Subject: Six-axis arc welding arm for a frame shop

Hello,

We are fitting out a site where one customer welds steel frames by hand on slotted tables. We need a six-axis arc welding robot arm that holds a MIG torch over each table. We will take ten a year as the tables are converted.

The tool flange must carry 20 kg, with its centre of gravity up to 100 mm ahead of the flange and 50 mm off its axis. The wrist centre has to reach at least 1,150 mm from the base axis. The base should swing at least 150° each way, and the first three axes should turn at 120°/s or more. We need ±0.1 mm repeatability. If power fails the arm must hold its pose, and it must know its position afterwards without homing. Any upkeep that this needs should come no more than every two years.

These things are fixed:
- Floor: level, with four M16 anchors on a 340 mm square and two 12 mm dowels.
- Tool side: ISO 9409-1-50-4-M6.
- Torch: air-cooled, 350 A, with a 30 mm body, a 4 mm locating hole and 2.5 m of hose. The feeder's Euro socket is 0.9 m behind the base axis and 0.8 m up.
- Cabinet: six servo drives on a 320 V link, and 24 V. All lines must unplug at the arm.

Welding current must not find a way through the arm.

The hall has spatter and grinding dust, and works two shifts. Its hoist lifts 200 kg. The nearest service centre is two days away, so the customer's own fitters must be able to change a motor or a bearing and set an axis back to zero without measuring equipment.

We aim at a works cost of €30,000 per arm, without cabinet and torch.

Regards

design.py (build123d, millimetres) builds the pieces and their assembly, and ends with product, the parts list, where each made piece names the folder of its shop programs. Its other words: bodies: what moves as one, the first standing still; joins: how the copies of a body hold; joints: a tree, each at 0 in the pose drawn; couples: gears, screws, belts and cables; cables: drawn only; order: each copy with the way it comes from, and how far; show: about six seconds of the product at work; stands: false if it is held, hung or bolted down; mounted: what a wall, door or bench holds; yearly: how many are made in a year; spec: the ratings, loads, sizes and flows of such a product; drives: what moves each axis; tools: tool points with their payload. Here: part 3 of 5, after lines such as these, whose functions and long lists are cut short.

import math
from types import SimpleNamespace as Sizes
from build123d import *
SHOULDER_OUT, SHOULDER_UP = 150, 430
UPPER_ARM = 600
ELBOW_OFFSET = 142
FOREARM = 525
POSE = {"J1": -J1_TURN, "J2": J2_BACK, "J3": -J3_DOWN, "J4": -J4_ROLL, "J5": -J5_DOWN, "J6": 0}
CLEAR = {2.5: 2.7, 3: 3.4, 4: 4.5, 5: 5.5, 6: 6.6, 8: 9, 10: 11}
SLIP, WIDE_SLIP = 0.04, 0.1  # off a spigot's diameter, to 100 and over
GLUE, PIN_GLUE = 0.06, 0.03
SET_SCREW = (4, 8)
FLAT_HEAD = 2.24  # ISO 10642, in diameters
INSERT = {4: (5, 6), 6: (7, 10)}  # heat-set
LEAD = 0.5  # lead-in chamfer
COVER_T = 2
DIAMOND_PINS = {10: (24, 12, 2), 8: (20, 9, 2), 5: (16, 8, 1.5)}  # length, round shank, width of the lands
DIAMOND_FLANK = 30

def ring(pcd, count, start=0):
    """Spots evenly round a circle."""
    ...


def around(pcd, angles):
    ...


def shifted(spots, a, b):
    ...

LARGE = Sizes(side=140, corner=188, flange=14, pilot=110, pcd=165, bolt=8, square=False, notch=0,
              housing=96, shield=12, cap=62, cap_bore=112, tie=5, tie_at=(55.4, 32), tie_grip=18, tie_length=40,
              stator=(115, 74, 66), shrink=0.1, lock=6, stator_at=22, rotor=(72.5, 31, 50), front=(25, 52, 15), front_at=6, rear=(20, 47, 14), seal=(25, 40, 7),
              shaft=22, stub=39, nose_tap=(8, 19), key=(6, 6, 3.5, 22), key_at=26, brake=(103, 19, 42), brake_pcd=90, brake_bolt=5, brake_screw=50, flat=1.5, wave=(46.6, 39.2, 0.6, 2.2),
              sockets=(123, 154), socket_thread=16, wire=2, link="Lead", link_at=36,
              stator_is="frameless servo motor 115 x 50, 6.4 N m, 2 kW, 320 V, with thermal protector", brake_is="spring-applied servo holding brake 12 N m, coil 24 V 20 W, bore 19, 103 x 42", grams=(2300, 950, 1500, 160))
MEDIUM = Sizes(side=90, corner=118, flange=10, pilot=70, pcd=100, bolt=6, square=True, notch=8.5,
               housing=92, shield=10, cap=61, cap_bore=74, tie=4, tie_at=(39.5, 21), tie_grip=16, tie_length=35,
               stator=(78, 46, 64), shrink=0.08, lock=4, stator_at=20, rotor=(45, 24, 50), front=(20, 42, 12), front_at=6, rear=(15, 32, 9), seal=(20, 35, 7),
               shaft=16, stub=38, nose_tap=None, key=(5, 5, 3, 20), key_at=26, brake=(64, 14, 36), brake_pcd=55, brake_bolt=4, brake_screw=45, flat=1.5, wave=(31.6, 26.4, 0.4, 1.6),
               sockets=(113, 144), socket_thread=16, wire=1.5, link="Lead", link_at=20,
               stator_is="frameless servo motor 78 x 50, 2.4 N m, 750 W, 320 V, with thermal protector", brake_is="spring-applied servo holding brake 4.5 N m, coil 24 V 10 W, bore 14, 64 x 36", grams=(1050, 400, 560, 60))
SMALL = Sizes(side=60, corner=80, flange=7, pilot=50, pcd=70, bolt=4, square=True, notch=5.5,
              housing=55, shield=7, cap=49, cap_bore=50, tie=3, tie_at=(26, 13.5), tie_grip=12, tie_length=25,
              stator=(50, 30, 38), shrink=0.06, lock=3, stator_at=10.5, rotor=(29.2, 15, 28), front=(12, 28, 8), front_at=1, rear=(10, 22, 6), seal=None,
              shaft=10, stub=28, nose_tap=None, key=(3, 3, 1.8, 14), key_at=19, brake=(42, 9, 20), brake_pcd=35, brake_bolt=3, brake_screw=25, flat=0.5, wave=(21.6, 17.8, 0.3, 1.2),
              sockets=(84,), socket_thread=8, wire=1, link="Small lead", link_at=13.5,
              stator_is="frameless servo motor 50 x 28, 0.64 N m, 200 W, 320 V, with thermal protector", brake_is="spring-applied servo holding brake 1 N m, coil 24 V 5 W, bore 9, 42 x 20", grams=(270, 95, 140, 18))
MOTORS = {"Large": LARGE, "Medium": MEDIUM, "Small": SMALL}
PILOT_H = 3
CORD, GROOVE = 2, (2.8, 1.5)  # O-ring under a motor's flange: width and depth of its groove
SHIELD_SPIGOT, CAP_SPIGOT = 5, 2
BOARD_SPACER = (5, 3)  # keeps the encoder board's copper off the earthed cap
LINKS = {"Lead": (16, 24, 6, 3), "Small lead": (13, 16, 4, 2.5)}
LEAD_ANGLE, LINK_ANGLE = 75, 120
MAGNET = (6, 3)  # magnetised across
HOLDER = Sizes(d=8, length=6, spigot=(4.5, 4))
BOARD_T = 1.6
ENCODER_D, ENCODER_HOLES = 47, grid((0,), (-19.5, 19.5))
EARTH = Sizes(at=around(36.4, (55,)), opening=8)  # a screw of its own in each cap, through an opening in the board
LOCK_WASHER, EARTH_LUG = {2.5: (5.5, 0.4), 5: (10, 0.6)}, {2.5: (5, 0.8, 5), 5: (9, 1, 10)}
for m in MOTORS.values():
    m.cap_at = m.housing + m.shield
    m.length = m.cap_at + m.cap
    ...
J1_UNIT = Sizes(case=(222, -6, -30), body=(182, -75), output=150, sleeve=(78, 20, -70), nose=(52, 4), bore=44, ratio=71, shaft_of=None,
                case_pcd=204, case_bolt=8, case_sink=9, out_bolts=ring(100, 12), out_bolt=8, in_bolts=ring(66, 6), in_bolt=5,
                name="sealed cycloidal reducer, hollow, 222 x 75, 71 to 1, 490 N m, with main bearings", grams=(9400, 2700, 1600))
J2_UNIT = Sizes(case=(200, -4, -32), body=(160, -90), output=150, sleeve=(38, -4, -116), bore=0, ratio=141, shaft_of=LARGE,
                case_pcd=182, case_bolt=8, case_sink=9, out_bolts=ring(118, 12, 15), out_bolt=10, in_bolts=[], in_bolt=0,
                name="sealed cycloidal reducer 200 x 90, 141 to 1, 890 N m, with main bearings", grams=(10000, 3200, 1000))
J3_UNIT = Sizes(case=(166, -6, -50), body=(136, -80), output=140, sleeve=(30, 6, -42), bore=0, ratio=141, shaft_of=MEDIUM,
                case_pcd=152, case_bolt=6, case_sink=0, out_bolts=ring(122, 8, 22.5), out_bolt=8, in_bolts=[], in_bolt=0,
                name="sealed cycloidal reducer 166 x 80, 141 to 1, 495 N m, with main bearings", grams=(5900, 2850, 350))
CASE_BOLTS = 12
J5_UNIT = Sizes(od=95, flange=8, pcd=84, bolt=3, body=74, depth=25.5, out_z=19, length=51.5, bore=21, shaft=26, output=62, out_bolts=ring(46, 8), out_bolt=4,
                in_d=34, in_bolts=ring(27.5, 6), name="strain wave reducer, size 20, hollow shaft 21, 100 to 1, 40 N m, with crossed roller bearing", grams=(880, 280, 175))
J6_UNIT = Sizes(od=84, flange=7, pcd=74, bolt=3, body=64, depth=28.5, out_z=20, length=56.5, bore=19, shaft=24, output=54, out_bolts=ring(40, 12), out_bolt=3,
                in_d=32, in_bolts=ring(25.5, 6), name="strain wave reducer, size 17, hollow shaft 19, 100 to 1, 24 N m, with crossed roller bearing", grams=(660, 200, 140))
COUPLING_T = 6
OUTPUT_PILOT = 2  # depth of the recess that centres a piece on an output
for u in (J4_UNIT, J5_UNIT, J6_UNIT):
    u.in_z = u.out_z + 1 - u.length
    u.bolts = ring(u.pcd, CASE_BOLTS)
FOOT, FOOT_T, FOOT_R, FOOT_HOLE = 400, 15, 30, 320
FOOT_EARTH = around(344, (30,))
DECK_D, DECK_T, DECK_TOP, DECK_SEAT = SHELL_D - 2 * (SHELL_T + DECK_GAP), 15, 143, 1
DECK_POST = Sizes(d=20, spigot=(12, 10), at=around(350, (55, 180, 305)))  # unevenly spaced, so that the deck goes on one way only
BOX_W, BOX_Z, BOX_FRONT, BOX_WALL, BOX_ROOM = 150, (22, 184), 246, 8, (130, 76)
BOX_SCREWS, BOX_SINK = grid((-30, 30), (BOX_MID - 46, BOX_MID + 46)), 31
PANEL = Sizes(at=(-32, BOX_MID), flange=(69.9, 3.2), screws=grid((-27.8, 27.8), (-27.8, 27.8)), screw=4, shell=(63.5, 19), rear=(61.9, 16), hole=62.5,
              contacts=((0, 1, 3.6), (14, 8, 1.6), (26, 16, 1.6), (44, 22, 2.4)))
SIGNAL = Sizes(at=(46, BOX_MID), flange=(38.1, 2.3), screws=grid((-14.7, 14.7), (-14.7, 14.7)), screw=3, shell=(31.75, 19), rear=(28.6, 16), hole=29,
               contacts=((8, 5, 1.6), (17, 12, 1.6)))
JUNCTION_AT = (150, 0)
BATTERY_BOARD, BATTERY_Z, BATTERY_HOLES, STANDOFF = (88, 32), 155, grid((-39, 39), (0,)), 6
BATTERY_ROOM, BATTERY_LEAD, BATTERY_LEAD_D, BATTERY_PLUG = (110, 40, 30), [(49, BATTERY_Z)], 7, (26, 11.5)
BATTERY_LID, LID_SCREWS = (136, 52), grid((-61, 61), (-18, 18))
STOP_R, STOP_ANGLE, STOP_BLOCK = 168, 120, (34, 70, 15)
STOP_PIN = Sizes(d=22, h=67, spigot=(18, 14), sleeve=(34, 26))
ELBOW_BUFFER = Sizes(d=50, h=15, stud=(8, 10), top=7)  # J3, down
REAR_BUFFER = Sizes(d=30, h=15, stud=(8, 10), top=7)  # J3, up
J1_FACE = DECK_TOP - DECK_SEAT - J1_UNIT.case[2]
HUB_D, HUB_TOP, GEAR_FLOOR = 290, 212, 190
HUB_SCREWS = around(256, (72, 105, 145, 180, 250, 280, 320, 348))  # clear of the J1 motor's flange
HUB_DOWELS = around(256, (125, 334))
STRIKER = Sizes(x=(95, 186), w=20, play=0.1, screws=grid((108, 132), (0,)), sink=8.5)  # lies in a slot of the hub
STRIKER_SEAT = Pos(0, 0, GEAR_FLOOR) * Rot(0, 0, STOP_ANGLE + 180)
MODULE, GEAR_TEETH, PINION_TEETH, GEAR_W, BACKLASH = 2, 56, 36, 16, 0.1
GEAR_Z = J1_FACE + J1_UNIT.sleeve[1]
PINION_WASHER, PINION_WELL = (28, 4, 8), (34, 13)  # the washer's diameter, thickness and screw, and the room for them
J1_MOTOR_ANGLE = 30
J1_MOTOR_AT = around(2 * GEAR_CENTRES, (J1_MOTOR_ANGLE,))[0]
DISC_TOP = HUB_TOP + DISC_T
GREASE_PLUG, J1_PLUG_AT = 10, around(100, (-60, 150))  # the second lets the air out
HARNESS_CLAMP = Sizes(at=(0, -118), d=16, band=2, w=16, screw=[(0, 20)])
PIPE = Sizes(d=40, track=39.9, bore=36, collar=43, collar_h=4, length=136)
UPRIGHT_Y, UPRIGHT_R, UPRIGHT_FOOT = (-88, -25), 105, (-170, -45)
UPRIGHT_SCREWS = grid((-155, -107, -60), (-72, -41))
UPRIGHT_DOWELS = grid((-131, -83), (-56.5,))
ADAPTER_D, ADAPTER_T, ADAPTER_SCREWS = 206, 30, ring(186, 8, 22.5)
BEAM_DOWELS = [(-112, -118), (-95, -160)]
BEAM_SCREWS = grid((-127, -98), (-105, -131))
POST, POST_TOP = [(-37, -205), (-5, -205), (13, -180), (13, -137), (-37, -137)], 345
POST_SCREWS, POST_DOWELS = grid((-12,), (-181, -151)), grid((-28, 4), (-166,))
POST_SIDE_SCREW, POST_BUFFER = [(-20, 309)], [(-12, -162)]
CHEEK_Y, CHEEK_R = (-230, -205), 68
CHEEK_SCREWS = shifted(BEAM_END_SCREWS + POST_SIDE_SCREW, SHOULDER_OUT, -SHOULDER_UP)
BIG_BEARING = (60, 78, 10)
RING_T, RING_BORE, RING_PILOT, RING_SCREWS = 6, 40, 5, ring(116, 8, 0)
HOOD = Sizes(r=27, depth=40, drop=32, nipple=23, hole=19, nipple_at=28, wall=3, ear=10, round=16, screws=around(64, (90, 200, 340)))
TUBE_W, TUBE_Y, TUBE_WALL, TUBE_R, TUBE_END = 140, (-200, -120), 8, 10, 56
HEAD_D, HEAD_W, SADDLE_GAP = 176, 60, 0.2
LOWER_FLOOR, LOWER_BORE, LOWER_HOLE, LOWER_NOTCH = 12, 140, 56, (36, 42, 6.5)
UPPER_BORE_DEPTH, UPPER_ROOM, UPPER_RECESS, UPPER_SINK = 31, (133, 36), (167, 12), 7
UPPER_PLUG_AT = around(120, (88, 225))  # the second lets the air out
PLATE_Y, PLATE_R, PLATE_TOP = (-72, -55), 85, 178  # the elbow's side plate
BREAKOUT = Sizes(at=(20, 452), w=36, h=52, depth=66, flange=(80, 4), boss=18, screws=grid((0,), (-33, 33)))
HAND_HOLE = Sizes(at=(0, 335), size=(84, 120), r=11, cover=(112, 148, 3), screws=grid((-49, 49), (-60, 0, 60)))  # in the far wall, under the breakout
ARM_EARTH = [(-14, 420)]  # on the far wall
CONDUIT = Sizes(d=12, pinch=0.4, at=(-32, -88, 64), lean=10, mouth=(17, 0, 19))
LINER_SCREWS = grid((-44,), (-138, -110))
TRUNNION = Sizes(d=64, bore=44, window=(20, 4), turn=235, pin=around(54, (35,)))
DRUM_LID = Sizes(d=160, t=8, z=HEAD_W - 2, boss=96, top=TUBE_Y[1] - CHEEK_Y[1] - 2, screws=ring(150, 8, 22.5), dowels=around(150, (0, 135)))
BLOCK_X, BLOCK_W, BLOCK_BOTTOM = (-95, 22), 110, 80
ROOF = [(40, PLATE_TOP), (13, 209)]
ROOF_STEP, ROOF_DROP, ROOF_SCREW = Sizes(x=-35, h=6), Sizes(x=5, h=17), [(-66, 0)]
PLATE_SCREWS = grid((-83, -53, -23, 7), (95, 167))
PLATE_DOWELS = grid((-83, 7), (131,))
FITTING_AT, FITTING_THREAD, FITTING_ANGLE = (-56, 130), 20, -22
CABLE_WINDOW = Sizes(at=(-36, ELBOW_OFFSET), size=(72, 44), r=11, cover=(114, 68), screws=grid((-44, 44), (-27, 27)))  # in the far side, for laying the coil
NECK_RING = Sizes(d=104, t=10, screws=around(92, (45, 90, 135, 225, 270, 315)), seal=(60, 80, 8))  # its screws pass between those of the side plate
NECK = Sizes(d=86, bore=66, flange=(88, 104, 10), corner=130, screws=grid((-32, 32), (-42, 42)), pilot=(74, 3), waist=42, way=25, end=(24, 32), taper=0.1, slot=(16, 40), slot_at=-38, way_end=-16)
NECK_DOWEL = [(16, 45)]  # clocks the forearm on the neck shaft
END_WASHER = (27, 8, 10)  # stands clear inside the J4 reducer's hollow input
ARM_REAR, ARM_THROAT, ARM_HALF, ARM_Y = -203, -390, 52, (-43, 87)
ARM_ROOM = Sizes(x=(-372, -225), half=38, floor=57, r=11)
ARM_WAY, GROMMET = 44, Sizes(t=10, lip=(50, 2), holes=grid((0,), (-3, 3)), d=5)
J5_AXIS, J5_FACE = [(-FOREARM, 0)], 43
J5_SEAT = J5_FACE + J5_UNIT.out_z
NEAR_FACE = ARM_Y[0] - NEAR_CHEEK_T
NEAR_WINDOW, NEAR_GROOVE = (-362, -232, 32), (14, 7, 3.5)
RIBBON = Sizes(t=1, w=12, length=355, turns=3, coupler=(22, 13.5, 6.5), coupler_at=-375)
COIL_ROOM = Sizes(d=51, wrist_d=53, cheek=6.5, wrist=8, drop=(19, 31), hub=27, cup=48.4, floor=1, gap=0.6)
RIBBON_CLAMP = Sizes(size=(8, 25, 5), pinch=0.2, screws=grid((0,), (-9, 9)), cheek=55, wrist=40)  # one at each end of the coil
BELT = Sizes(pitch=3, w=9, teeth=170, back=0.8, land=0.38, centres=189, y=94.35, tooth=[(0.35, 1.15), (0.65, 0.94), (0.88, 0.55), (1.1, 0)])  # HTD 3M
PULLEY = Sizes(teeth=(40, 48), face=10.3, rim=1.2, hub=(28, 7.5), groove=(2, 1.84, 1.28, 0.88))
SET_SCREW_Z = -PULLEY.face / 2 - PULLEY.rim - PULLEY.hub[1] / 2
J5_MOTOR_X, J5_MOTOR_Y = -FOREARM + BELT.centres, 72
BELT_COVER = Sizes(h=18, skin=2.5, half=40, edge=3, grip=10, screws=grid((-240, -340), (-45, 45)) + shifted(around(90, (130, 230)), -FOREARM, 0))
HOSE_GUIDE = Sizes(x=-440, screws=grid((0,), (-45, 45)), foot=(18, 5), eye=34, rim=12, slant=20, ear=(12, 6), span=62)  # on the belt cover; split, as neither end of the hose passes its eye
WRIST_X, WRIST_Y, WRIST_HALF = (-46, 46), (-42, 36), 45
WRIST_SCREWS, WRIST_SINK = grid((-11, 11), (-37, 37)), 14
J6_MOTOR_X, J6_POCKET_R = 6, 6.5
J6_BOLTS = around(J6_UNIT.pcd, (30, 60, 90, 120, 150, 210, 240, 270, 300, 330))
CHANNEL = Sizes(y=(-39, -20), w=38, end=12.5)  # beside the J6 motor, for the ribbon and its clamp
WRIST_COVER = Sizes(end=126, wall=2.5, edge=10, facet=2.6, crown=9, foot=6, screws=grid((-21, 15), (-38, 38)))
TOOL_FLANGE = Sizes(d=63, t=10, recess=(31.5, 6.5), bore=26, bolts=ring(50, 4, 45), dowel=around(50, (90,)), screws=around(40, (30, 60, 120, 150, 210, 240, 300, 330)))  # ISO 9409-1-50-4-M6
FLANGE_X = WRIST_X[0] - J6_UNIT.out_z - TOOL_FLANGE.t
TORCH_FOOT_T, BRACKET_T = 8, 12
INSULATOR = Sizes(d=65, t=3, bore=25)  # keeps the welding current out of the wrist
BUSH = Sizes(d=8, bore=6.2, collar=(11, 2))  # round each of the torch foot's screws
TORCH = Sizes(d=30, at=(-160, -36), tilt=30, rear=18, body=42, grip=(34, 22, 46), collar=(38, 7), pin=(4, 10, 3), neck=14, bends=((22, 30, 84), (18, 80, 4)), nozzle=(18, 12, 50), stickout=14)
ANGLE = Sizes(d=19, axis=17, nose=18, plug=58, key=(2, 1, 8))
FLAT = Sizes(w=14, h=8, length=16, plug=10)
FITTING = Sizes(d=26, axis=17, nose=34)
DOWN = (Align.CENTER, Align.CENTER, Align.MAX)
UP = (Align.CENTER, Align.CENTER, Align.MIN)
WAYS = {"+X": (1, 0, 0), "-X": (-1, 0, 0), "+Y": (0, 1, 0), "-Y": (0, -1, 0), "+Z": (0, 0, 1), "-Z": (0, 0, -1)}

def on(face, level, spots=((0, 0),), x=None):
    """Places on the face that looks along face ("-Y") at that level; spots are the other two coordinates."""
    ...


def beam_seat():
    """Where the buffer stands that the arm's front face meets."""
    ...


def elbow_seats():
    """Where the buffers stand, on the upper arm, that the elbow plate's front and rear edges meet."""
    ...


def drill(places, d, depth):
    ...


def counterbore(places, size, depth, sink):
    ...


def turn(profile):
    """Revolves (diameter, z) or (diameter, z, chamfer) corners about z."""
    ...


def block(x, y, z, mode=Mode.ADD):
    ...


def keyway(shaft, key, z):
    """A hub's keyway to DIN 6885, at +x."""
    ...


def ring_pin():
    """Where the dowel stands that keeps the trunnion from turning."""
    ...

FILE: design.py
def make_flat_screw(size, length):
    with BuildPart() as screw:
        turn([(0, -length), (size, -length, 0.1 * size), (size, (1 - FLAT_HEAD) * size / 2), (FLAT_HEAD * size, 0), (0, 0)])
        with BuildSketch():
            RegularPolygon(size / 3, 6, major_radius=False)
        extrude(amount=-0.44 * size, mode=Mode.SUBTRACT)
    return screw.part


def make_insert(size):
    d, length = INSERT[size]
    with BuildPart() as insert:
        turn([(size, -length), (d, -length), (d, 0), (size, 0)])
    return insert.part


def make_insulating_bush():
    b, length = BUSH, TORCH_FOOT_T + INSULATOR.t - 1
    with BuildPart() as bush:
        turn([(b.bore, -length), (b.d - WIDE_SLIP, -length, 0.3), (b.d - WIDE_SLIP, 0), (b.collar[0], 0), b.collar, (b.bore, b.collar[1])])
    return bush.part


def make_board_spacer():
    return make_end_washer((*BOARD_SPACER, 2.5))


def make_link_socket(link):
    """Its mouth looks along +y."""
    width, length, height, _ = link
    with BuildPart() as socket:
        block((-width / 2, width / 2), (-length / 2, length / 6), (0, height))
        block((1 - width / 2, width / 2 - 1), (-length / 6, length / 6), (0.8, height - 0.8), Mode.SUBTRACT)
        block((1, 3), (-length / 6, length / 6), (height / 2, height), Mode.SUBTRACT)  # for the key
    return socket.part


def make_link_plug(link):
    width, length, height, _ = link
    with BuildPart() as plug:
        block((-width / 2, width / 2), (length / 6, length / 2), (0.4, height))
        block((1 - width / 2, width / 2 - 1), (-length / 6, length / 6), (0.8, height - 0.8))
        block((1, 3), (-length / 6, length / 6), (height / 2, height))
    return plug.part


def make_ribbon_coupler():
    with BuildPart() as coupler:
        Box(*RIBBON.coupler, align=UP)
        chamfer(coupler.edges().filter_by(Axis.X), LEAD)
    return coupler.part


def make_dowel(d, length):
    with BuildPart() as pin:
        turn([(0, 0), (d, 0, 0.1 * d), (d, length, 0.1 * d), (0, length)])
    return pin.part


def make_diamond_pin(d):
    """Its head is relieved toward +x and -x, and bears on two lands."""
    length, shank, land = DIAMOND_PINS[d]
    ground, slope = d - PIN_GLUE, math.tan(math.radians(DIAMOND_FLANK))
    apex = math.sqrt(ground ** 2 - land ** 2) / 2 + land / 2 / slope
    with BuildPart() as pin:
        turn([(0, 0), (ground, 0, 0.1 * d), (ground, length, 0.1 * d), (0, length)])
        with BuildSketch(Plane.XY.offset(shank)):
            Circle(d)
            Polygon((apex * slope, 0), (0, apex), (-apex * slope, 0), (0, -apex), align=None, mode=Mode.SUBTRACT)
        extrude(amount=length - shank, mode=Mode.SUBTRACT)
    return pin.part


def make_key(key):
    with BuildPart() as bar:
        with BuildSketch():
            SlotOverall(key[3], key[0], rotation=90)
        extrude(amount=key[1])
    return bar.part


def make_inner_ring(size):
    d, outside, width = size
    with BuildPart() as inner:
        turn([(d, 0), (d + 0.32 * (outside - d), 0), (d + 0.32 * (outside - d), width), (d, width)])
    return inner.part


def make_outer_ring(size):
    """With its balls and seals."""
    d, outside, width = size
    hole, lip = d + 0.32 * (outside - d) + 0.2, outside - 0.3 * (outside - d)
    with BuildPart() as outer:
        turn([(hole, 0.3), (lip, 0.3), (lip, 0), (outside, 0), (outside, width), (lip, width), (lip, width - 0.3), (hole, width - 0.3)])
    return outer.part


def make_seal(size):
    d, outside, width = size
    with BuildPart() as seal:
        turn([(d + 2, width), (outside, width), (outside, 0, 0.4), (outside - 3, 0), (outside - 3, width - 2), (d + 5, width - 2), (d + 5, 1), (d + 1, 1), (d - 0.3, 2)])
    return seal.part

def make_o_ring(m):
    with BuildPart() as o_ring:
        Torus((m.o_ring + CORD) / 2, CORD / 2)
    return o_ring.part


def make_magnet():
    with BuildPart() as magnet:
        Cylinder(MAGNET[0] / 2, MAGNET[1], align=UP)
    return magnet.part


def make_wave_washer(m):
    """At its working height."""
    outside, inside, thick, height = m.wave
    crest = lambda d: Edge.make_spline([(*around(d, (a,))[0], (height - thick) / 2 * (1 + math.cos(math.radians(3 * a)))) for a in range(0, 360, 10)], periodic=True)
    with BuildPart() as washer:
        extrude(Face.make_surface_from_curves(crest(inside), crest(outside)), amount=thick, dir=(0, 0, 1))
    return washer.part


def make_lead_sleeve(m):
    with BuildPart() as sleeve:
        turn([(m.wire + 0.4, SHIELD_SPIGOT), (m.lead_hole - GLUE, SHIELD_SPIGOT), (m.lead_hole - GLUE, -m.shield), (m.wire + 0.4, -m.shield)])
    return sleeve.part


def make_lock_washer(size):
    d, thick = LOCK_WASHER[size]
    with BuildPart() as washer:
        turn([(CLEAR[size], 0), (d, 0), (d, thick), (CLEAR[size], thick)])
    return washer.part


def make_earth_lug(size):
    """Its tongue is bent upright, at +x."""
    d, thick, height = EARTH_LUG[size]
    with BuildPart() as lug:
        Cylinder(d / 2, thick, align=UP)
        block((0, d / 2), (-d / 5, d / 5), (0, thick))
        block((d / 2, d / 2 + thick), (-d / 5, d / 5), (0, height))
        drill(on("+Z", thick), CLEAR[size], thick)
    return lug.part


def make_buffer(b):
    size, length = b.stud
    with BuildPart() as buffer:
        turn([(0, -length), (size, -length, 0.5), (size, 0), (b.d, 0), (b.d, b.h, 1), (0, b.h)])
    return buffer.part


def make_elbow_buffer(b):
    """A second stud takes the strike cap."""
    with BuildPart() as buffer:
        add(make_buffer(b))
        turn([(0, b.h), (b.stud[0], b.h), (b.stud[0], b.h + b.top, 0.5), (0, b.h + b.top)])
    return buffer.part


def make_stop_sleeve():
    d, length = STOP_PIN.sleeve
    with BuildPart() as sleeve:
        turn([(STOP_PIN.d - 0.3, 0), (d, 0, 1), (d, length, 1), (STOP_PIN.d - 0.3, length)])
    return sleeve.part


def make_harness_clamp():
    """A P-clip; the harness runs along x."""
    c = HARNESS_CLAMP
    with BuildPart() as clip:
        block((-c.w / 2, c.w / 2), (0, c.screw[0][1] + 8), (0, 1.5 * c.band))
        with Locations(*on("+X", 0, [(0, c.d / 2 + c.band - 0.2)])):
            Cylinder(c.d / 2 + c.band - 0.4, c.w)
            Cylinder(c.d / 2, c.w, mode=Mode.SUBTRACT)
        drill(on("+Z", 1.5 * c.band, c.screw), CLEAR[6], 1.5 * c.band)
    return clip.part


def make_grommet():
    g = GROMMET
    with BuildPart() as grommet:
        turn([(0, -g.t), (ARM_WAY + 0.3, -g.t, 1), (ARM_WAY + 0.3, 0), (g.lip[0], 0), g.lip, (0, g.lip[1])])
        drill(on("+Z", g.lip[1], g.holes), g.d, g.t + g.lip[1])
    return grommet.part


def make_cable_bush(b, hole):
    d = hole + 0.2
    with BuildPart() as bush:
        turn([(b.bore, -b.length), (d, -b.length, 0.5), (d, 0), (b.lip[0], 0), b.lip, (b.bore, b.lip[1])])
    return bush.part


def make_grease_plug(size):
    with BuildPart() as plug:
        turn([(0, -8), (size, -8, 0.5), (size, 0), (size + 3, 0), (size + 3, 3, 0.5), (0, 3)])
        with BuildSketch(Plane.XY.offset(3)):
            RegularPolygon(size / 4, 6, major_radius=False)
        extrude(amount=-4, mode=Mode.SUBTRACT)
    return plug.part


def make_standoff():
    with BuildPart() as post:
        with BuildSketch():
            RegularPolygon(2.75, 6, major_radius=False)
        extrude(amount=STANDOFF)
        Cylinder(1.5, STANDOFF, align=DOWN)
        drill(on("+Z", STANDOFF), 3, STANDOFF - 0.8)
    return post.part


def make_end_washer(size=END_WASHER):
    d, thick, screw = size
    with BuildPart() as washer:
        turn([(CLEAR[screw], 0), (d, 0), (d, thick), (CLEAR[screw], thick)])
    return washer.part


def make_pinion_washer():
    return make_end_washer(PINION_WASHER)


def make_angle_socket(key):
    """Screws into a motor's cap, clear of its neighbour; the head then swivels until its mouth looks along -y."""
    with BuildPart() as socket:
        turn([(0, -7), (16, -7, 0.5), (16, 0), (22, 0), (22, 4), (ANGLE.d, 4), (ANGLE.d, ANGLE.axis + ANGLE.d / 2 + 1, 4), (0, ANGLE.axis + ANGLE.d / 2 + 1)])
        with Locations(*on("-Y", 0, [(0, ANGLE.axis)])):
            Cylinder(ANGLE.d / 2 - 2, ANGLE.nose, align=UP)
            with Locations(Rot(0, 0, key) * Pos(ANGLE.d / 2 - 2, 0, ANGLE.nose)):
                Box(2 * ANGLE.key[1], ANGLE.key[0], ANGLE.key[2], align=DOWN)
    return socket.part


def make_angle_plug(key):
    with BuildPart() as plug:
        turn([(ANGLE.d - 4, 0), (ANGLE.d - 4, -8), (ANGLE.d + 2, -8, 1), (ANGLE.d + 2, 10, 1), (ANGLE.d - 1, 10), (ANGLE.d - 1, ANGLE.plug - 14), (ANGLE.d, ANGLE.plug - 14), (ANGLE.d, ANGLE.plug - 5),
              (11, ANGLE.plug), (0, ANGLE.plug), (0, 0)])
        with Locations(Rot(0, 0, key) * Pos(ANGLE.d / 2 - 2, 0, 0)):
            Box(2 * ANGLE.key[1] + 0.2, ANGLE.key[0] + 0.2, ANGLE.key[2], align=DOWN, mode=Mode.SUBTRACT)
    return plug.part


def make_flat_socket():
    """Its mouth looks along +y."""
    with BuildPart() as socket:
        Box(FLAT.w, FLAT.length, FLAT.h, align=UP)
        Cylinder(SMALL.socket_thread / 2, 4.5, align=DOWN)
    return socket.part


def make_flat_plug():
    with BuildPart() as plug:
        block((1 - FLAT.w / 2, FLAT.w / 2 - 1), (FLAT.length / 2, FLAT.length / 2 + FLAT.plug), (0.5, FLAT.h))
    return plug.part


def make_panel_socket(s):
    (width, thick), (d, length), (rear, depth) = s.flange, s.shell, s.rear
    with BuildPart() as socket:
        with BuildSketch():
            RectangleRounded(width, width, 5)
        extrude(amount=thick)
        turn([(0, -depth), (rear, -depth, LEAD), (rear, thick), (d, thick), (d, thick + length, 1), (d - 7, thick + length), (d - 7, 2 * thick), (0, 2 * thick)])
        drill(on("+Z", thick, s.screws), CLEAR[s.screw], thick)
        for circle, count, pin in s.contacts:
            with Locations(*on("+Z", 2 * thick, ring(circle, count))):
                Cylinder(pin / 2, 10, align=UP)
        block((d / 2 - 5, d / 2 - 3), (-1.2, 1.2), (thick, thick + length))
    return socket.part


def make_conduit_elbow():
    """Its mouth looks along +x."""
    f = FITTING
    with BuildPart() as elbow:
        turn([(15, -10), (FITTING_THREAD, -10, 0.5), (FITTING_THREAD, 0), (f.d + 4, 0), (f.d + 4, 4), (f.d, 4), (f.d, f.axis + f.d / 2, 5), (0, f.axis + f.d / 2), (0, 0), (15, 0)])
        with Locations(*on("+X", 0, [(0, f.axis)])):
            Cylinder(f.d / 2 - 2, f.nose, align=UP)
    return elbow.part


def make_harness_breakout():
    b = BREAKOUT
    with BuildPart() as body:
        with BuildSketch():
            RectangleRounded(b.w, b.h, 8)
        extrude(amount=-b.depth)
        with BuildSketch():
            RectangleRounded(b.w + 8, b.flange[0], 8)
        extrude(amount=b.flange[1])
        with BuildSketch():
            RectangleRounded(b.w, b.h, 4)
        extrude(amount=b.boss)
        drill(on("+Z", b.flange[1], b.screws), CLEAR[5], b.flange[1])
    return body.part


def neck_end(bends=TORCH.bends):
    """Where the swan neck ends, looking along the nozzle; each bend is an angle, a radius and the straight after it."""
    end = Pos(0, 0, TORCH.body)
    for angle, radius, straight in bends:
        end = end * Pos(radius, 0, 0) * Rot(0, angle, 0) * Pos(-radius, 0, straight)
    return end


def make_torch_body():
    t = TORCH
    with BuildPart() as body:
        turn([(0, -t.rear), (20, -t.rear), (t.d, 8 - t.rear), (t.d, t.body, 2), (0, t.body)])
        drill(on("-X", -t.d / 2), t.pin[0] + SLIP, t.pin[2] + 1)  # moulded half-way into the 8 mm jacket; the bracket's ceramic pin sets the torch's turn and depth
    return body.part


def make_torch_neck():
    t = TORCH
    with BuildPart() as neck:
        with BuildLine(Plane.XZ) as path:
            start, way = Vector(0, 0, t.body), Vector(0, 0, 1)
            for angle, radius, straight in t.bends:
                arc = JernArc(start, way, radius, -angle)
                start, way = arc @ 1 + (arc % 1) * straight, arc % 1
                Line(arc @ 1, start)
        with BuildSketch(Plane.XY.offset(t.body)):
            Circle(t.neck / 2)
        sweep(path=path.line)
        with Locations(neck_end(t.bends[:1]) * Pos(0, 0, -t.bends[0][2])):
            Cone(t.grip[0] / 2, t.grip[1] / 2, t.grip[2], align=UP)
            Cylinder(t.collar[0] / 2, t.collar[1], align=UP)
    return neck.part


def make_torch_nozzle():
    d, mouth, length = TORCH.nozzle
    with BuildPart() as nozzle:
        turn([(0, 0), (d + 1, 0, 0.5), (d + 1, 7), (d, 7), (d, length / 2), (mouth + 1.5, length), (mouth, length), (d - 3, length / 2), (6, length / 2), (6, length - 4), (3, length - 1),
              (1.2, length - 1), (1.2, length + TORCH.stickout), (0, length + TORCH.stickout)])
    return nozzle.part


def pulley_teeth(teeth):
    top, bottom, depth, radius = PULLEY.groove
    outside = teeth * BELT.pitch / (2 * math.pi) - BELT.land
    with BuildSketch() as groove:
        Polygon((0.3, top / 2), (-depth, bottom / 2), (-depth, -bottom / 2), (0.3, -top / 2), align=None)
        fillet(groove.vertices().sort_by(Axis.X)[:2], radius)
    with BuildSketch() as wheel:
        Circle(outside)
        with PolarLocations(outside, teeth, 90 + 180 / teeth + belt_phase(teeth)):
            add(groove.sketch, mode=Mode.SUBTRACT)
    return wheel.sketch, outside


def belt_phase(teeth):
    """Degrees by which a pulley's grooves are turned to meet the belt's teeth."""
    r1, r2 = (n * BELT.pitch / (2 * math.pi) for n in PULLEY.teeth)
    slant = math.asin((r1 - r2) / BELT.centres)
    run = BELT.centres * math.cos(slant) * (teeth == PULLEY.teeth[1])
    return math.degrees(-slant + run / r2)


def make_pulley(teeth):
    """z = 0 is the belt's middle; the small one has a keyed hub, the large one is screwed to the reducer's input."""
    wheel, outside = pulley_teeth(teeth)
    half = PULLEY.face / 2
    with BuildPart() as pulley:
        extrude(wheel, amount=half, both=True)
        with Locations((0, 0, half), (0, 0, -half - PULLEY.rim)):
            Cylinder(outside + 2.3, PULLEY.rim, align=UP)
        top = half + PULLEY.rim
        if teeth == PULLEY.teeth[0]:
            with Locations((0, 0, -top)):
                Cylinder(PULLEY.hub[0] / 2, PULLEY.hub[1], align=DOWN)
            drill(on("+Z", top), SMALL.shaft - SLIP / 2, 30)
            keyway(SMALL.shaft, SMALL.key, (-30, top))
            drill(on("+Y", PULLEY.hub[0] / 2, [(0, SET_SCREW_Z)]), SET_SCREW[0], PULLEY.hub[0] / 2)
        else:
            drill(on("+Z", top), J5_UNIT.bore, 30)
            drill(on("-Z", -top), J5_UNIT.in_d, J5_SEAT - J5_UNIT.in_z - BELT.y + top)
            counterbore(on("+Z", top, J5_UNIT.in_bolts), 3, 30, 3.2)
    return pulley.part


def make_belt():
    r1, r2 = (n * BELT.pitch / (2 * math.pi) for n in PULLEY.teeth)
    c, a = BELT.centres, math.asin((r1 - r2) / BELT.centres)
    run = c * math.cos(a)

    def point(s, h):
        """s along the loop, clockwise from the top of the small pulley, and h outside the pitch line."""
        if s < run:
            return (r1 + h) * math.sin(a) + s * math.cos(a), (r1 + h) * math.cos(a) - s * math.sin(a)
        if (s := s - run) < r2 * (math.pi - 2 * a):
            return c + (r2 + h) * math.cos(t := math.pi / 2 - a - s / r2), (r2 + h) * math.sin(t)
        if (s := s - r2 * (math.pi - 2 * a)) < run:
            return c + (r2 + h) * math.sin(a) - s * math.cos(a), -(r2 + h) * math.cos(a) - s * math.sin(a)
        return (r1 + h) * math.cos(t := a - math.pi / 2 - (s - run) / r1), (r1 + h) * math.sin(t)

    half = [(u, -BELT.land - depth) for u, depth in BELT.tooth]
    inside = [point((k + 0.5) * BELT.pitch + u, h) for k in range(BELT.teeth) for u, h in [(-u, h) for u, h in half[::-1]] + half]
    top1, top2 = point(0, BELT.back), point(run, BELT.back)
    with BuildPart() as belt:
        with BuildLine(Plane.XY.offset(-BELT.w / 2)) as back:
            Line(top1, top2)
            ThreePointArc(top2, (c + r2 + BELT.back, 0), (top2[0], -top2[1]))
            Line((top2[0], -top2[1]), (top1[0], -top1[1]))
            ThreePointArc((top1[0], -top1[1]), (-r1 - BELT.back, 0), top1)
        extrude(Face(back.wire(), [Wire.make_polygon([(x, y, -BELT.w / 2) for x, y in inside])]), amount=BELT.w, dir=(0, 0, 1))
    return belt.part


# ================================================================ where the links stand
FLOOR = Location()
BASE = Rot(0, 0, -POSE["J1"])
SHOULDER = Pos(-SHOULDER_OUT, 0, SHOULDER_UP)
ARM = SHOULDER * Rot(0, POSE["J2"], 0)
ELBOW = ARM * Pos(0, 0, UPPER_ARM) * Rot(0, POSE["J3"], 0)
FORE = ELBOW * Pos(0, 0, ELBOW_OFFSET) * Rot(POSE["J4"], 0, 0)
WRIST = FORE * Pos(-FOREARM, 0, 0) * Rot(0, POSE["J5"], 0)

# ================================================================ copies, bodies, joins and steps, from the base out
# Every screw is torqued and set with thread lock; the turret's disc lies on flange sealant.
places, bodies, joins, groups, cables = {}, {"base": []}, [], [], []


def point(frame, *p):
    return [round(v, 3) for v in (frame * Pos(*p)).position]


def heading(frame, way):
    return [round(v, 6) for v in (frame * Pos(*WAYS.get(way, way))).position - frame.position]


def at(frame, face, level, spots=((0, 0),), x=None):
    return [frame * place for place in on(face, level, spots, x)]


def fit(piece, body, where, way="+Z", travel=60, **joined):
    """Places copies of a piece on a body, and gives the step that brings them in along their own way. joined: press=copy, glue=copy, ..."""
    where = where if isinstance(where, list) else [where]
    first = len(places.setdefault(piece, [])) + 1
    places[piece] += where
    names = [f"{piece}-{first + k}" for k in range(len(where))]
    bodies.setdefault(body, []).extend(names)
    joins.extend([name, other, kind] for kind, other in joined.items() for name in names)
    return {"put": names, "from": heading(where[0], way), "travel": travel}


def screws(size, length, body, where, kind="Screw"):
    return fit(f"{kind} M{size}x{length}", body, where, travel=length + 3 * size)


def inserts(size, body, where, into):
    return fit(f"Insert M{size}", body, where, travel=20, press=into)


def path(frame, *moves):
    """The way out of a piece that turns corners: (way, length) for each move."""
    return {"path": [[round(length * v, 3) for v in heading(frame, way)] for way, length in moves]}


def last(piece):
    return f"{piece}-{len(places[piece])}"


def together(*steps):
    return {**steps[0], "put": [name for step in steps for name in step["put"]]}


def aside(name, steps, frame, way, travel):
    """A group that is built on the bench, and the step that brings it in."""
    groups.append({"group": name, "steps": steps})
    return {"put": ["@" + name], "from": heading(frame, way), "travel": travel}


def bearing(name, where, shaft_body, housing_body, way="+Z", **inner):
    return together(fit(f"{name} inner", shaft_body, where, way, 80, **inner), fit(f"{name} outer", housing_body, where))


def earth(size, length, body, seat, travel):
    lug = seat * Pos(0, 0, LOCK_WASHER[size][1])
    return [fit(f"Lock washer M{size}", body, seat, travel=travel), fit(f"Earth lug M{size}", body, lug, travel=travel), screws(size, length, body, lug * Pos(0, 0, EARTH_LUG[size][1]))]


def cable(d, *corners, radius=200, finish="black rubber"):
    """corners: (body, frame, x, y, z); each is rounded as widely as its two legs and radius allow."""
    spots = [Vector(*point(frame, *p)) for _, frame, *p in corners]
    legs = [b - a for a, b in zip(spots, spots[1:])]
    through = [(corners[0][0], spots[0], legs[0])]
    for k in range(1, len(spots) - 1):
        a, b = legs[k - 1], legs[k]
        reach = min((spots[k] - through[-1][1]).length, b.length / (1 if k == len(legs) - 1 else 2), radius * math.tan(math.radians(a.get_angle(b)) / 2))
        through += [(corners[k][0], spots[k] - a.normalized() * reach, a), (corners[k][0], spots[k] + b.normalized() * reach, b)]
    through.append((corners[-1][0], spots[-1], legs[-1]))
    through = [t for t, after in zip(through, through[1:]) if (after[1] - t[1]).length > d / 4] + through[-1:]
    cables.append({"d": d, "finish": finish, "through": [[body, [round(v, 2) for v in p], [round(v, 4) for v in way.normalized()]] for body, p, way in through]})


def curl(centre, radius, start, sweep, to=None):
    """Corners that, once rounded, follow an arc, or a spiral to another radius."""
    count = math.ceil(abs(sweep) / (30 if to else 45))
    shares, wider = [(k + 0.5) / count for k in range(count)], 2 / math.cos(math.radians(sweep / count / 2))
    return shifted([around(wider * (radius + ((to or radius) - radius) * share), (start + sweep * share,))[0] for share in shares], *centre)


def clock_spring(radius, to, start, sweep, length):
    """Corners of a spiral of that length."""
    wound = math.radians(sweep)
    between = (2 * length - math.pi * radius - (wound - math.pi) * to) / wound
    return curl((0, 0), radius, start, 180, between) + curl((0, 0), between, start + 180, sweep - 180, to)


def via(body, frame, *points):
    return [(body, frame, *p) for p in points]


plugs = {}


def motor(joint, size, body, frame, plug_turn=0):
    """Builds a motor whose face lies on the frame, and gives the step that brings it in."""
    m, rotor = MOTORS[size], f"{joint} rotor"
    z = lambda depth: frame * Pos(0, 0, -depth)
    back = z(m.cap_at + m.brake[2]) * Rot(0, 0, LINK_ANGLE)
    link = back * Pos(m.link_at, 0, 0) * Rot(0, 180, 0)
    housing = fit(f"{size} motor housing", body, frame)
    stator = fit(f"{size} stator", body, z(m.stator_at), "-Z", m.housing, press=last(f"{size} motor housing"))
    lock = fit(f"Dog screw M{m.lock}", body, at(frame, "-Y", m.lock_depth - m.stator[0] / 2, [(0, -m.lock_at)]), travel=25)
    spindle = [fit(f"{size} motor shaft", rotor, frame)]
    shaft = last(f"{size} motor shaft")
    spindle += [fit(f"{size} rotor", rotor, z(m.stator_at + m.winding), "-Z", m.length, glue=shaft),
                bearing(f"{size} front bearing", z(m.front_at + m.front[2]), rotor, body, press=shaft),
                bearing(f"{size} rear bearing", z(m.rear_at + m.rear[2]), rotor, body, "-Z", press=shaft)]
    steps = [housing, stator, lock, aside(f"{joint} spindle", spindle, frame, "-Z", m.length),
             fit(f"{size} wave washer", body, z(m.rear_at + m.rear[2] + m.wave[3]), "-Z", m.cap + 20),  # preloads both bearings; the rear one slides in its seat
             fit(f"{size} motor shield", body, z(m.housing), "-Z", m.cap + 20),
             fit(f"{size} lead sleeve", body, at(frame, "+Z", -m.housing, m.lead_holes), "-Z", 25, glue=last(f"{size} motor shield")),
             together(fit(f"{size} brake body", body, z(m.cap_at), "-Z", m.cap), fit(f"{size} brake disc", rotor, z(m.cap_at), glue=shaft)),  # only its hub is glued, on the flat
             screws(m.brake_bolt, m.brake_screw, body, at(frame, "-Z", -m.cap_at - m.brake[2], m.brake_bolts)),
             together(fit(f"{m.link} socket", body, link, travel=20, glue=last(f"{size} brake body")), fit(f"{m.link} plug", body, link)),
             fit("Magnet holder", rotor, z(m.shaft_end), "-Z", 15, glue=shaft),
             fit("Encoder magnet", rotor, z(m.shaft_end + HOLDER.length), "-Z", 10, glue=last("Magnet holder"))]
    joins.append([last(f"{size} front bearing outer"), last(f"{size} motor housing"), "press"])
    board = [fit("Encoder board", body, z(m.board_at)), fit("Board spacer", body, at(frame, "+Z", -m.floor_at, ENCODER_HOLES), "-Z", 10, glue=last("Encoder board"))]
    cap = [fit(f"{size} motor cap", body, z(m.cap_at)), aside(f"{joint} encoder", board, frame, "+Z", m.cap), screws(2.5, 8, body, at(frame, "+Z", BOARD_T - m.board_at, ENCODER_HOLES))]
    stud = at(frame, "+Z", -m.floor_at, EARTH.at)[0]
    cap += earth(2.5, 5, body, stud, m.cap)
    seats = at(frame, "+X", m.side / 2 - 2 * (not m.square), [(0, -depth) for depth in m.sockets])
    if m is SMALL:
        cap.append(together(fit("Flat socket", body, seats, travel=15), fit("Flat plug", body, seats)))
        plugs[joint] = [seats[0] * Pos(0, FLAT.length / 2 + FLAT.plug, FLAT.h / 2) * Rot(-90, 0, 0)]
    else:
        seats = [seat * Rot(0, 0, plug_turn - 90) for seat in seats]
        mouths = [at(seat, "-Y", -ANGLE.nose, [(0, ANGLE.axis)])[0] for seat in seats]
        for kind, seat, mouth in list(zip(("Angle", "Encoder"), seats, mouths))[::-1]:
            cap.append(together(fit(f"{kind} socket", body, seat, travel=15), fit(f"{kind} plug", body, mouth)))
        plugs[joint] = [mouth * Pos(0, 0, ANGLE.plug) for mouth in mouths]
    steps += [aside(f"{joint} cap", cap, frame, "-Z", m.cap + 10), screws(m.tie, m.tie_length, body, at(frame, "-Z", -m.cap_at - m.tie_grip, m.ties))]
    if m.seal:
        steps.append(fit(f"{size} motor seal", body, z(-PILOT_H) * Rot(180, 0, 0), "-Z", m.stub + 10, press=last(f"{size} motor housing")))  # its lip faces the gearing's grease
        steps.append(fit(f"{size} O-ring", body, z(GROOVE[1] - CORD / 2), travel=m.stub + 10))
    steps.append(fit(f"{size} key", rotor, at(frame, "+X", m.shaft / 2 - m.key[2], [(0, m.key_at)]), travel=15, press=shaft))
    wall, lane, power, signal = m.cap_bore / 2 + (m.side - m.cap_bore) / 8, m.wire_at, -m.sockets[0], -m.sockets[-1]
    _, length, height, pitch = LINKS[m.link]
    level = -m.cap_at - m.brake[2] - height / 2
    for k, (hole, bend, colour) in enumerate(zip(m.lead_holes, around(2 * lane, m.phases), ("brown", "black", "grey"))):
        cable(m.wire, *via(body, frame, (*hole, -m.stator_at - m.stator[2]), (*hole, -m.cap_at - 1), (*bend, -m.cap_at - 6), (*bend, level)),
              (body, back, m.link_at + k * pitch, -length / 2, -height / 2), radius=3.2 * m.wire, finish=f"{colour} plastic")
    for k, colour in ((1, "red"), (2, "white")):
        cable(1, *via(body, back, (m.link_at - k * pitch, -length / 2 - height + 1, 0), (m.link_at - k * pitch, -length / 2, -height / 2)), finish=f"{colour} plastic")
    # The pigtail, five leads in a flat sleeve, is plugged in while the cap stands clear of the brake, and then lies round the cap's wall behind the brake
    loop = [(*spot, level) for spot in around(2 * lane, range(205, 326, 30))]
    way_out = [(lane - 0.3, -3, level)] if m is SMALL else [(lane, -2, level), (lane, -2, power - 5)]
    cable(m.wire + 0.5, *via(body, back, (m.link_at, length / 2, -height / 2), (m.link_at, math.sqrt(lane ** 2 - m.link_at ** 2), -height / 2)),
          *via(body, frame, *loop, *way_out, (wall, 2 if m is SMALL else -2, power)), radius=3.2 * (m.wire + 0.5), finish="orange plastic")
    tongue, high = sum(EARTH_LUG[2.5][:2]) / 2, 7 + BOARD_SPACER[1]
    rise = high - m.floor_at
    way_out = [(lane - 3, 3, rise), (wall, 1, power + 1)] if m is SMALL else [(lane, 5, rise), (lane, 5, power - 3), (wall, 4.5, power - 3)]
    cable(m.wire, *via(body, stud, (tongue, 0, LOCK_WASHER[2.5][1] + EARTH_LUG[2.5][2] - 2), (tongue, 0, high)), *via(body, frame, *way_out), radius=3.2 * m.wire, finish="green and yellow plastic")
    cable(m.wire, *via(body, frame, (17, 0, BOARD_T - m.board_at), (18, 0, 6 - m.board_at), (lane - 1, -1, signal - 2 * (m is SMALL)), (wall, -2, signal - (m is SMALL))), finish="grey plastic")
    return aside(f"{joint} motor", steps, frame, "-Z", m.stub + 30)


def motor_screws(m, body, frame, length):
    return screws(m.bolt, length, body, at(frame, "-Z", -m.flange, m.bolts))


def set_screw(m, body, hub, z):
    return fit("Set screw", body, at(hub, "+Y", (m.shaft - SLIP / 2) / 2 + SET_SCREW[1], [(0, z)]), travel=15)


def dowels(d, length, body, where, into):
    return fit(f"Dowel {d}x{length}", body, where, travel=length + 10, press=into)


def pin_pair(d, body, seats, into):
    """A pressed dowel places the piece, and a diamond pin clocks it. Its lands are turned square to the line between the two, and retaining compound keeps them so."""
    (length, shank, _), (first, second) = DIAMOND_PINS[d], seats
    line, sunk = (first.inverse() * second).position, Pos(0, 0, -shank)
    turned = Rot(0, 0, math.degrees(math.atan2(line.Y, line.X)))
    return together(dowels(d, length, body, first * sunk, into), fit(f"Diamond pin {d}x{length}", body, second * sunk * turned, glue=into))


def plug_end(joint, k, body, lead):
    """The last two corners of a cable that runs into a motor's plug."""
    return via(body, plugs[joint][k], (0, 0, lead), (0, 0, 0))


# ---------------------------------------------------------------- pedestal and J1
J1 = Pos(0, 0, J1_FACE)
STOP = BASE * Rot(0, 0, STOP_ANGLE) * Pos(STOP_R, 0, DECK_TOP)
JUNCTION = BASE * Pos(*JUNCTION_AT, DECK_TOP)
BASE_EARTH = at(BASE, "+Z", FOOT_T, FOOT_EARTH)[0]
BATTERY = at(BASE, "+X", BOX_FRONT - BATTERY_ROOM[2] + STANDOFF, [(0, BATTERY_Z)])[0]
LID = at(BASE, "+X", BOX_FRONT, [(0, BATTERY_Z)])[0]
POWER_SEAT, SIGNAL_SEAT = at(BASE, "+X", BOX_FRONT, [PANEL.at, SIGNAL.at])
CLAMP = Pos(*HARNESS_CLAMP.at, DISC_TOP)
GEAR_TURN = Rot(0, 0, J1_MOTOR_ANGLE + 180 / GEAR_TEETH)
GEAR = Pos(0, 0, GEAR_Z) * GEAR_TURN
order = [
    fit("Foot plate", "base", BASE),
    fit("Deck post", "base", at(BASE, "+Z", FOOT_T, DECK_POST.at), weld="Foot plate-1"),
    fit("Deck", "base", BASE * Pos(0, 0, DECK_TOP), weld="Shell-1"),
    fit("Shell", "base", BASE, travel=DECK_TOP + 20, weld="Foot plate-1"),
    fit("Stop block", "base", STOP, travel=80, weld="Deck-1"),
    fit("Stop pin", "base", STOP, travel=90, press="Stop block-1"),
    fit("Stop sleeve", "base", STOP * Pos(0, 0, STOP_PIN.h - STOP_PIN.sleeve[1] - 1), press="Stop pin-1"),
    *earth(5, 10, "base", BASE_EARTH, 200),
    fit("Harness breakout", "base", JUNCTION, travel=140),
    screws(5, 10, "base", at(JUNCTION, "+Z", BREAKOUT.flange[1], BREAKOUT.screws)),
    aside("connector box", [
        fit("Connector box", "base", BASE),
        fit("Panel socket", "base", POWER_SEAT),
        screws(PANEL.screw, 10, "base", at(POWER_SEAT, "+Z", PANEL.flange[1], PANEL.screws)),
        fit("Signal socket", "base", SIGNAL_SEAT),
        screws(SIGNAL.screw, 8, "base", at(SIGNAL_SEAT, "+Z", SIGNAL.flange[1], SIGNAL.screws)),
        fit("Standoff", "base", at(BATTERY, "+Z", -STANDOFF, BATTERY_HOLES)),
        fit("Battery board", "base", BATTERY),
        screws(3, 6, "base", at(BATTERY, "+Z", BOARD_T, BATTERY_HOLES)),
    ], BASE, "+X", 60),
    screws(5, 25, "base", at(BASE, "+X", BOX_FRONT - BOX_SINK, BOX_SCREWS)),
    fit("Lead bush", "base", at(BASE, "+X", BOX_FRONT - BATTERY_ROOM[2], BATTERY_LEAD), travel=70, press="Connector box-1"),
    fit("Battery lid", "base", LID),
    screws(4, 8, "base", at(LID, "+Z", COVER_T, LID_SCREWS), "Button screw"),
    together(fit("J1 reducer case", "base", BASE * J1, travel=160), fit("J1 reducer output", "turret", J1), fit("J1 reducer input", "J1 input", J1 * GEAR_TURN)),
    screws(8, 25, "base", at(BASE * J1, "+Z", J1_UNIT.case[1] - J1_UNIT.case_sink, ring(J1_UNIT.case_pcd, CASE_BOLTS))),
    fit("Turret hub", "turret", FLOOR),
    screws(8, 20, "turret", at(FLOOR, "+Z", GEAR_FLOOR - 8.5, J1_UNIT.out_bolts)),
    fit("Striker", "turret", STRIKER_SEAT),
    screws(8, 25, "turret", at(STRIKER_SEAT, "+Z", HUB_TOP - GEAR_FLOOR - STRIKER.sink, STRIKER.screws)),
    fit("Centre gear", "J1 input", GEAR),
    fit("Gear seal", "J1 input", GEAR * Pos(0, 0, GEAR_W) * Rot(180, 0, 0), "-Z", 20, press="Centre gear-1"),
    screws(5, 20, "J1 input", at(GEAR, "+Z", GEAR_W - 5.5, J1_UNIT.in_bolts)),
    pin_pair(10, "turret", at(FLOOR, "+Z", HUB_TOP, HUB_DOWELS), "Turret hub-1"),
    aside("turret", [
        fit("Turret disc", "turret", Pos(0, 0, HUB_TOP)),
        together(*[pin_pair(10, "turret", at(FLOOR, "+Z", DISC_TOP, spots), "Turret disc-1") for spots in (UPRIGHT_DOWELS, BEAM_DOWELS, POST_DOWELS)]),
        fit("Upright", "turret", SHOULDER),
        fit("Cheek beam", "turret", FLOOR),
        fit("Cheek post", "turret", FLOOR),
        screws(10, 30, "turret", at(FLOOR, "-Z", HUB_TOP + 11, UPRIGHT_SCREWS + BEAM_SCREWS + POST_SCREWS)),
        fit("Buffer", "turret", beam_seat()),
        fit("Buffer", "turret", at(FLOOR, "+Z", POST_TOP, POST_BUFFER)),
    ], FLOOR, "+Z", 80),
    screws(10, 25, "turret", at(FLOOR, "+Z", DISC_TOP - 11, HUB_SCREWS)),
    fit("Cable pipe", "turret", Pos(0, 0, DISC_TOP), travel=PIPE.length + 10, press="Turret disc-1"),
    fit("Grease plug M10", "turret", at(FLOOR, "+Z", DISC_TOP, J1_PLUG_AT)),
    fit("Harness clamp", "turret", CLAMP),
    screws(6, 12, "turret", at(CLAMP, "+Z", 1.5 * HARNESS_CLAMP.band, HARNESS_CLAMP.screw)),
]

# ---------------------------------------------------------------- shoulder
J2 = at(SHOULDER, "-Y", TUBE_Y[1])[0]
J2_OUT = at(ARM, "-Y", TUBE_Y[1])[0]
ADAPTER = at(SHOULDER, "+Y", UPRIGHT_Y[1])[0]
J1_MOTOR = Pos(*J1_MOTOR_AT, DISC_TOP) * Rot(0, 0, J1_MOTOR_ANGLE) * Rot(180, 0, 0)
PINION = J1_MOTOR * Pos(0, 0, DISC_TOP - GEAR_Z - GEAR_W)
J2_MOTOR = at(SHOULDER, "-Y", UPRIGHT_Y[1] + ADAPTER_T)[0]
order += [
    together(fit("J2 reducer case", "turret", J2, travel=130), fit("J2 reducer output", "upper arm", J2_OUT), fit("J2 reducer input", "J2 rotor", J2)),
    screws(8, 35, "turret", at(J2, "+Z", J2_UNIT.case[1] - J2_UNIT.case_sink, ring(J2_UNIT.case_pcd, CASE_BOLTS))),
    fit("Shoulder adapter", "turret", ADAPTER),
    screws(8, 35, "turret", at(ADAPTER, "+Z", ADAPTER_T - 9, ADAPTER_SCREWS)),
    aside("J1 drive", [
        motor("J1", "Large", "turret", J1_MOTOR, 135),
        fit("Pinion", "J1 rotor", PINION, press="Large motor shaft-1"),
        fit("Pinion washer", "J1 rotor", PINION * Pos(0, 0, GEAR_W)),
        screws(PINION_WASHER[2], 20, "J1 rotor", PINION * Pos(0, 0, GEAR_W + PINION_WASHER[1])),
    ], FLOOR, "+Z", 70),
    motor_screws(LARGE, "turret", J1_MOTOR, 30),
    motor("J2", "Large", "turret", J2_MOTOR),
    motor_screws(LARGE, "turret", J2_MOTOR, 30),
]

# ---------------------------------------------------------------- upper arm
UPPER_HEAD = at(ARM, "-Y", TUBE_Y[1], [(0, UPPER_ARM)])[0]
BREAKOUT_SEAT = at(ARM, "+Y", TUBE_Y[1], [BREAKOUT.at])[0]
HATCH = at(ARM, "+Y", TUBE_Y[1], [HAND_HOLE.at])[0]
LOWER_STOP, UPPER_STOP = (ARM * seat for seat in elbow_seats())
ARM_STUD = at(ARM, "+Y", TUBE_Y[1], ARM_EARTH)[0]
SPOOL_SEAT = J2 * Rot(0, 0, TRUNNION.turn)
RING = at(SHOULDER, "-Y", CHEEK_Y[0])[0]
J3 = at(ARM * Pos(0, 0, UPPER_ARM), "+Y", PLATE_Y[0] + OUTPUT_PILOT)[0]
J3_OUT = at(ELBOW, "+Y", PLATE_Y[0] + OUTPUT_PILOT)[0]

order += [
    aside("upper arm", [
        fit("Arm tube", "upper arm", ARM),
        fit("Lower head", "upper arm", J2_OUT, "-Y", weld="Arm tube-1"),
        fit("Upper head", "upper arm", UPPER_HEAD, "+Y", weld="Arm tube-1"),
        fit("Head blend", "upper arm", UPPER_HEAD, "-X", weld="Arm tube-1"),
        fit("Rear lug", "upper arm", ARM, "+X", weld="Arm tube-1"),
        fit("Stop lug", "upper arm", ARM, "+Y", weld="Arm tube-1"),
        fit("Rim guard", "upper arm", UPPER_HEAD, "+Y", glue="Upper head-1"),
        fit("Slit liner", "upper arm", UPPER_HEAD, "+Y", 120),
        aside("conduit clamp", [fit("Conduit clamp", "upper arm", UPPER_HEAD), inserts(6, "upper arm", at(UPPER_HEAD, "+Z", CONDUIT.at[2], LINER_SCREWS), "Conduit clamp-1")], ARM, "-Z", 150)
        | path(ARM, ("-Z", 155), ("+X", 30), ("+Y", 90)),
        screws(6, 25, "upper arm", at(UPPER_HEAD, "+Z", TUBE_Y[1] - TUBE_Y[0], LINER_SCREWS), "Bright screw"),
        *earth(5, 10, "upper arm", ARM_STUD, 30),
        fit("Harness breakout", "upper arm", BREAKOUT_SEAT, travel=BREAKOUT.depth + 10),
        screws(5, 10, "upper arm", at(BREAKOUT_SEAT, "+Z", BREAKOUT.flange[1], BREAKOUT.screws)),
        fit("Elbow buffer", "upper arm", LOWER_STOP, travel=15),
        fit("Strike cap", "upper arm", LOWER_STOP * Pos(0, 0, ELBOW_BUFFER.h), travel=15),
        fit("Rear buffer", "upper arm", UPPER_STOP, travel=15),
        fit("Rear strike cap", "upper arm", UPPER_STOP * Pos(0, 0, REAR_BUFFER.h), travel=15),
        fit("Grease plug M6", "upper arm", at(UPPER_HEAD, "+Z", HEAD_W - UPPER_RECESS[1], UPPER_PLUG_AT)),
    ], ARM, "-Y", 160),
    screws(10, 30, "upper arm", at(J2_OUT, "+Z", LOWER_FLOOR, J2_UNIT.out_bolts)),
    fit("Spool drum", "upper arm", J2_OUT, travel=100),
    aside("trunnion", [
        fit("Drum lid", "upper arm", J2_OUT),
        bearing("Thin bearing", J2 * Pos(0, 0, DRUM_LID.top - BIG_BEARING[2]), "turret", "upper arm", glue="Trunnion-1"),
        fit("Trunnion", "turret", SPOOL_SEAT, travel=80),
        dowels(4, 10, "turret", at(RING, "+Z", -6, ring_pin()), "Trunnion-1"),
        fit("Spool hub", "turret", SPOOL_SEAT, "-Z", glue="Trunnion-1"),
    ], J2, "+Z", 100),
    screws(4, 16, "upper arm", at(J2_OUT, "+Z", DRUM_LID.z + DRUM_LID.t, DRUM_LID.screws), "Button screw"),  # tightened once the lid's boss runs true to J2 on a dial
    dowels(4, 16, "upper arm", at(J2_OUT, "+Z", DRUM_LID.z - DRUM_LID.t, DRUM_LID.dowels), "Lower head-1"),  # their holes are then reamed through lid and head together
    fit("Shoulder cheek", "turret", SHOULDER, "-Y"),  # the trunnion centres it before its screws are tightened
    screws(10, 30, "turret", at(SHOULDER, "-Y", CHEEK_Y[0] + 11, CHEEK_SCREWS)),
    fit("Cheek ring", "turret", RING),
    screws(5, 16, "turret", at(RING, "+Z", RING_T, RING_SCREWS), "Button screw"),
    fit("Arm cover", "upper arm", HATCH, travel=20),
    screws(5, 8, "upper arm", at(HATCH, "+Z", HAND_HOLE.cover[2], HAND_HOLE.screws), "Button screw"),
    fit("Cable hood", "turret", RING * Pos(0, 0, RING_T)),
    screws(4, 8, "turret", at(RING, "+Z", RING_T + HOOD.wall, HOOD.screws), "Button screw"),
    fit("Hood grommet", "turret", at(RING, "-Y", -HOOD.drop, [(0, RING_T + HOOD.nipple_at)]), travel=20, press="Cable hood-1"),
    together(fit("J3 reducer case", "upper arm", J3), fit("J3 reducer output", "elbow", J3_OUT), fit("J3 reducer input", "J3 rotor", J3_OUT)),
    screws(6, 55, "upper arm", at(UPPER_HEAD, "+Z", HEAD_W - UPPER_RECESS[1] - UPPER_SINK, ring(J3_UNIT.case_pcd, CASE_BOLTS))),
]

# ---------------------------------------------------------------- elbow
J4_LINE = ELBOW * Pos(0, 0, ELBOW_OFFSET)
J3_MOTOR = at(ELBOW, "-Y", PLATE_Y[1])[0]
NOSE = at(J4_LINE, "-X", BLOCK_X[0])[0]
ELBOW_HATCH = at(ELBOW, "+Y", BLOCK_W / 2, [CABLE_WINDOW.at])[0]
ELBOW_FITTING = at(ELBOW, "-Y", PLATE_Y[0], [FITTING_AT])[0] * Rot(0, 0, FITTING_ANGLE)
order += [
    aside("elbow", [
        fit("Elbow block", "elbow", ELBOW),
        pin_pair(8, "elbow", at(ELBOW, "-Y", PLATE_Y[1], PLATE_DOWELS), "Elbow block-1"),
        fit("Elbow plate", "elbow", ELBOW, "-Y"),
        screws(10, 20, "elbow", at(ELBOW, "-Y", PLATE_Y[0] + 11, PLATE_SCREWS)),
        fit("Conduit elbow", "elbow", ELBOW_FITTING),
        screws(5, 8, "elbow", at(ELBOW, "+Z", ROOF[1][1] - ROOF_STEP.h, ROOF_SCREW), "Button screw"),  # blanks a thread for the user's equipment
        bearing("Thin bearing", NOSE * Pos(0, 0, -BIG_BEARING[2]), "forearm", "elbow", glue="Neck shaft-1"),
        fit("Neck ring", "elbow", NOSE),
        screws(4, 12, "elbow", at(NOSE, "+Z", NECK_RING.t - 4.5, NECK_RING.screws)),
        fit("Neck seal", "elbow", NOSE * Pos(0, 0, NECK_RING.t - NECK_RING.seal[2]), press="Neck ring-1"),
    ], ELBOW, "+Y", 80),
    screws(8, 20, "elbow", at(ELBOW, "+Y", PLATE_Y[1] - 8.5, J3_UNIT.out_bolts)),
    motor("J3", "Medium", "elbow", J3_MOTOR),
    motor_screws(MEDIUM, "elbow", J3_MOTOR, 20),
]

# ---------------------------------------------------------------- forearm and wrist
J5 = at(FORE, "-Y", J5_SEAT, J5_AXIS)[0]
J5_OUT = at(WRIST, "-Y", J5_SEAT)[0]
WRIST_PLATE = at(WRIST, "-Y", J5_FACE)[0]
J6 = at(WRIST, "-X", WRIST_X[0], x="-Y")[0]
J6_MOTOR = at(WRIST, "-X", J6_MOTOR_X, x="-Y")[0]
J5_MOTOR = at(FORE, "+Y", J5_MOTOR_Y, [(J5_MOTOR_X, 0)])[0]
BELT_PLANE = at(FORE, "+Y", BELT.y, [(J5_MOTOR_X, 0)], x="-X")[0]
SMALL_PULLEY = J5_MOTOR * Pos(0, 0, BELT.y - J5_MOTOR_Y)
LARGE_PULLEY = BELT_PLANE * Pos(BELT.centres, 0, 0)
NECK_AXIS = at(FORE, "+X", 0)[0]
FLANGE = at(WRIST, "-X", FLANGE_X + TOOL_FLANGE.t)[0]
FLANGE_FACE = FLANGE * Pos(0, 0, TOOL_FLANGE.t)
TORCH_FOOT = FLANGE_FACE * Pos(0, 0, INSULATOR.t)
COVER_FACE = NEAR_FACE - COVER_T
GUIDE = at(FORE, "+Y", ARM_Y[1] + BELT_COVER.h, [(HOSE_GUIDE.x, 0)])[0]
COIL_AXIS = FORE * Pos(-FOREARM, 0, 0)
GROOVE_FLOOR = NEAR_FACE + NEAR_GROOVE[1]
CHEEK_CLAMP = at(COIL_AXIS, "-Y", GROOVE_FLOOR, [(RIBBON_CLAMP.cheek, 0)])[0]
WRIST_CLAMP = at(WRIST, "+Y", CHANNEL.y[0], [(RIBBON_CLAMP.wrist, 0)])[0]
GROMMET_SEAT = at(FORE, "-X", ARM_ROOM.x[1])[0]


def coupling(joint, u, frame):
    seat = frame * Pos(0, 0, u.in_z)
    return [fit(f"{joint} coupling", f"{joint} rotor", seat, "-Z"), screws(3, 10, f"{joint} rotor", at(seat, "-Z", -COUPLING_T, u.in_bolts))]


order += [aside("forearm", [
    fit("Forearm", "forearm", FORE),
    dowels(6, 12, "forearm", at(FORE, "+X", ARM_REAR - 6, NECK_DOWEL), "Forearm-1"),
    fit("Neck shaft", "forearm", NECK_AXIS),
    screws(8, 25, "forearm", at(FORE, "+X", ARM_REAR + NECK.flange[2], NECK.screws)),
    together(fit("J5 reducer case", "forearm", J5), fit("J5 reducer output", "wrist", J5_OUT), fit("J5 reducer input", "J5 input", J5)),
    screws(3, 16, "forearm", at(J5, "+Z", J5_UNIT.flange, J5_UNIT.bolts)),
    fit("Wrist disc", "wrist", WRIST_PLATE),
    screws(4, 10, "wrist", at(WRIST_PLATE, "+Z", J5_FACE - WRIST_Y[1] - 4.2, J5_UNIT.out_bolts)),
    aside("wrist", [
        fit("Wrist body", "wrist", WRIST),
        aside("J6 gearing", [together(fit("J6 reducer case", "wrist", J6), fit("J6 reducer output", "flange", J6), fit("J6 reducer input", "J6 rotor", J6)), *coupling("J6", J6_UNIT, J6)], J6, "+Z", 70),
        screws(3, 14, "wrist", at(WRIST, "-X", WRIST_X[0] - J6_UNIT.flange, J6_BOLTS)),
        motor("J6", "Small", "wrist", J6_MOTOR) | {"travel": 90},
        motor_screws(SMALL, "wrist", J6_MOTOR, 14),
        fit("Coil hub", "wrist", at(WRIST, "-Y", WRIST_Y[0] + COIL_ROOM.wrist), glue="Wrist body-1"),
        fit("Ribbon clamp", "wrist", WRIST_CLAMP) | path(WRIST, ("+X", 15), ("-Y", 30)),
        screws(3, 8, "wrist", at(WRIST_CLAMP, "-Z", WRIST_Y[0] - CHANNEL.y[0], RIBBON_CLAMP.screws), "Flat screw"),
        fit("Wrist cover", "wrist", WRIST, "+X", 90),
        screws(4, 16, "wrist", at(WRIST, "+X", WRIST_X[1] + WRIST_COVER.foot, WRIST_COVER.screws)),
        fit("Tool flange", "flange", FLANGE),
        screws(3, 12, "flange", at(FLANGE, "+Z", TOOL_FLANGE.t - 4, TOOL_FLANGE.screws)),
    ], WRIST, "-Y", 110),
    screws(5, 70, "wrist", at(WRIST, "-Y", WRIST_Y[0] + WRIST_SINK, WRIST_SCREWS)),
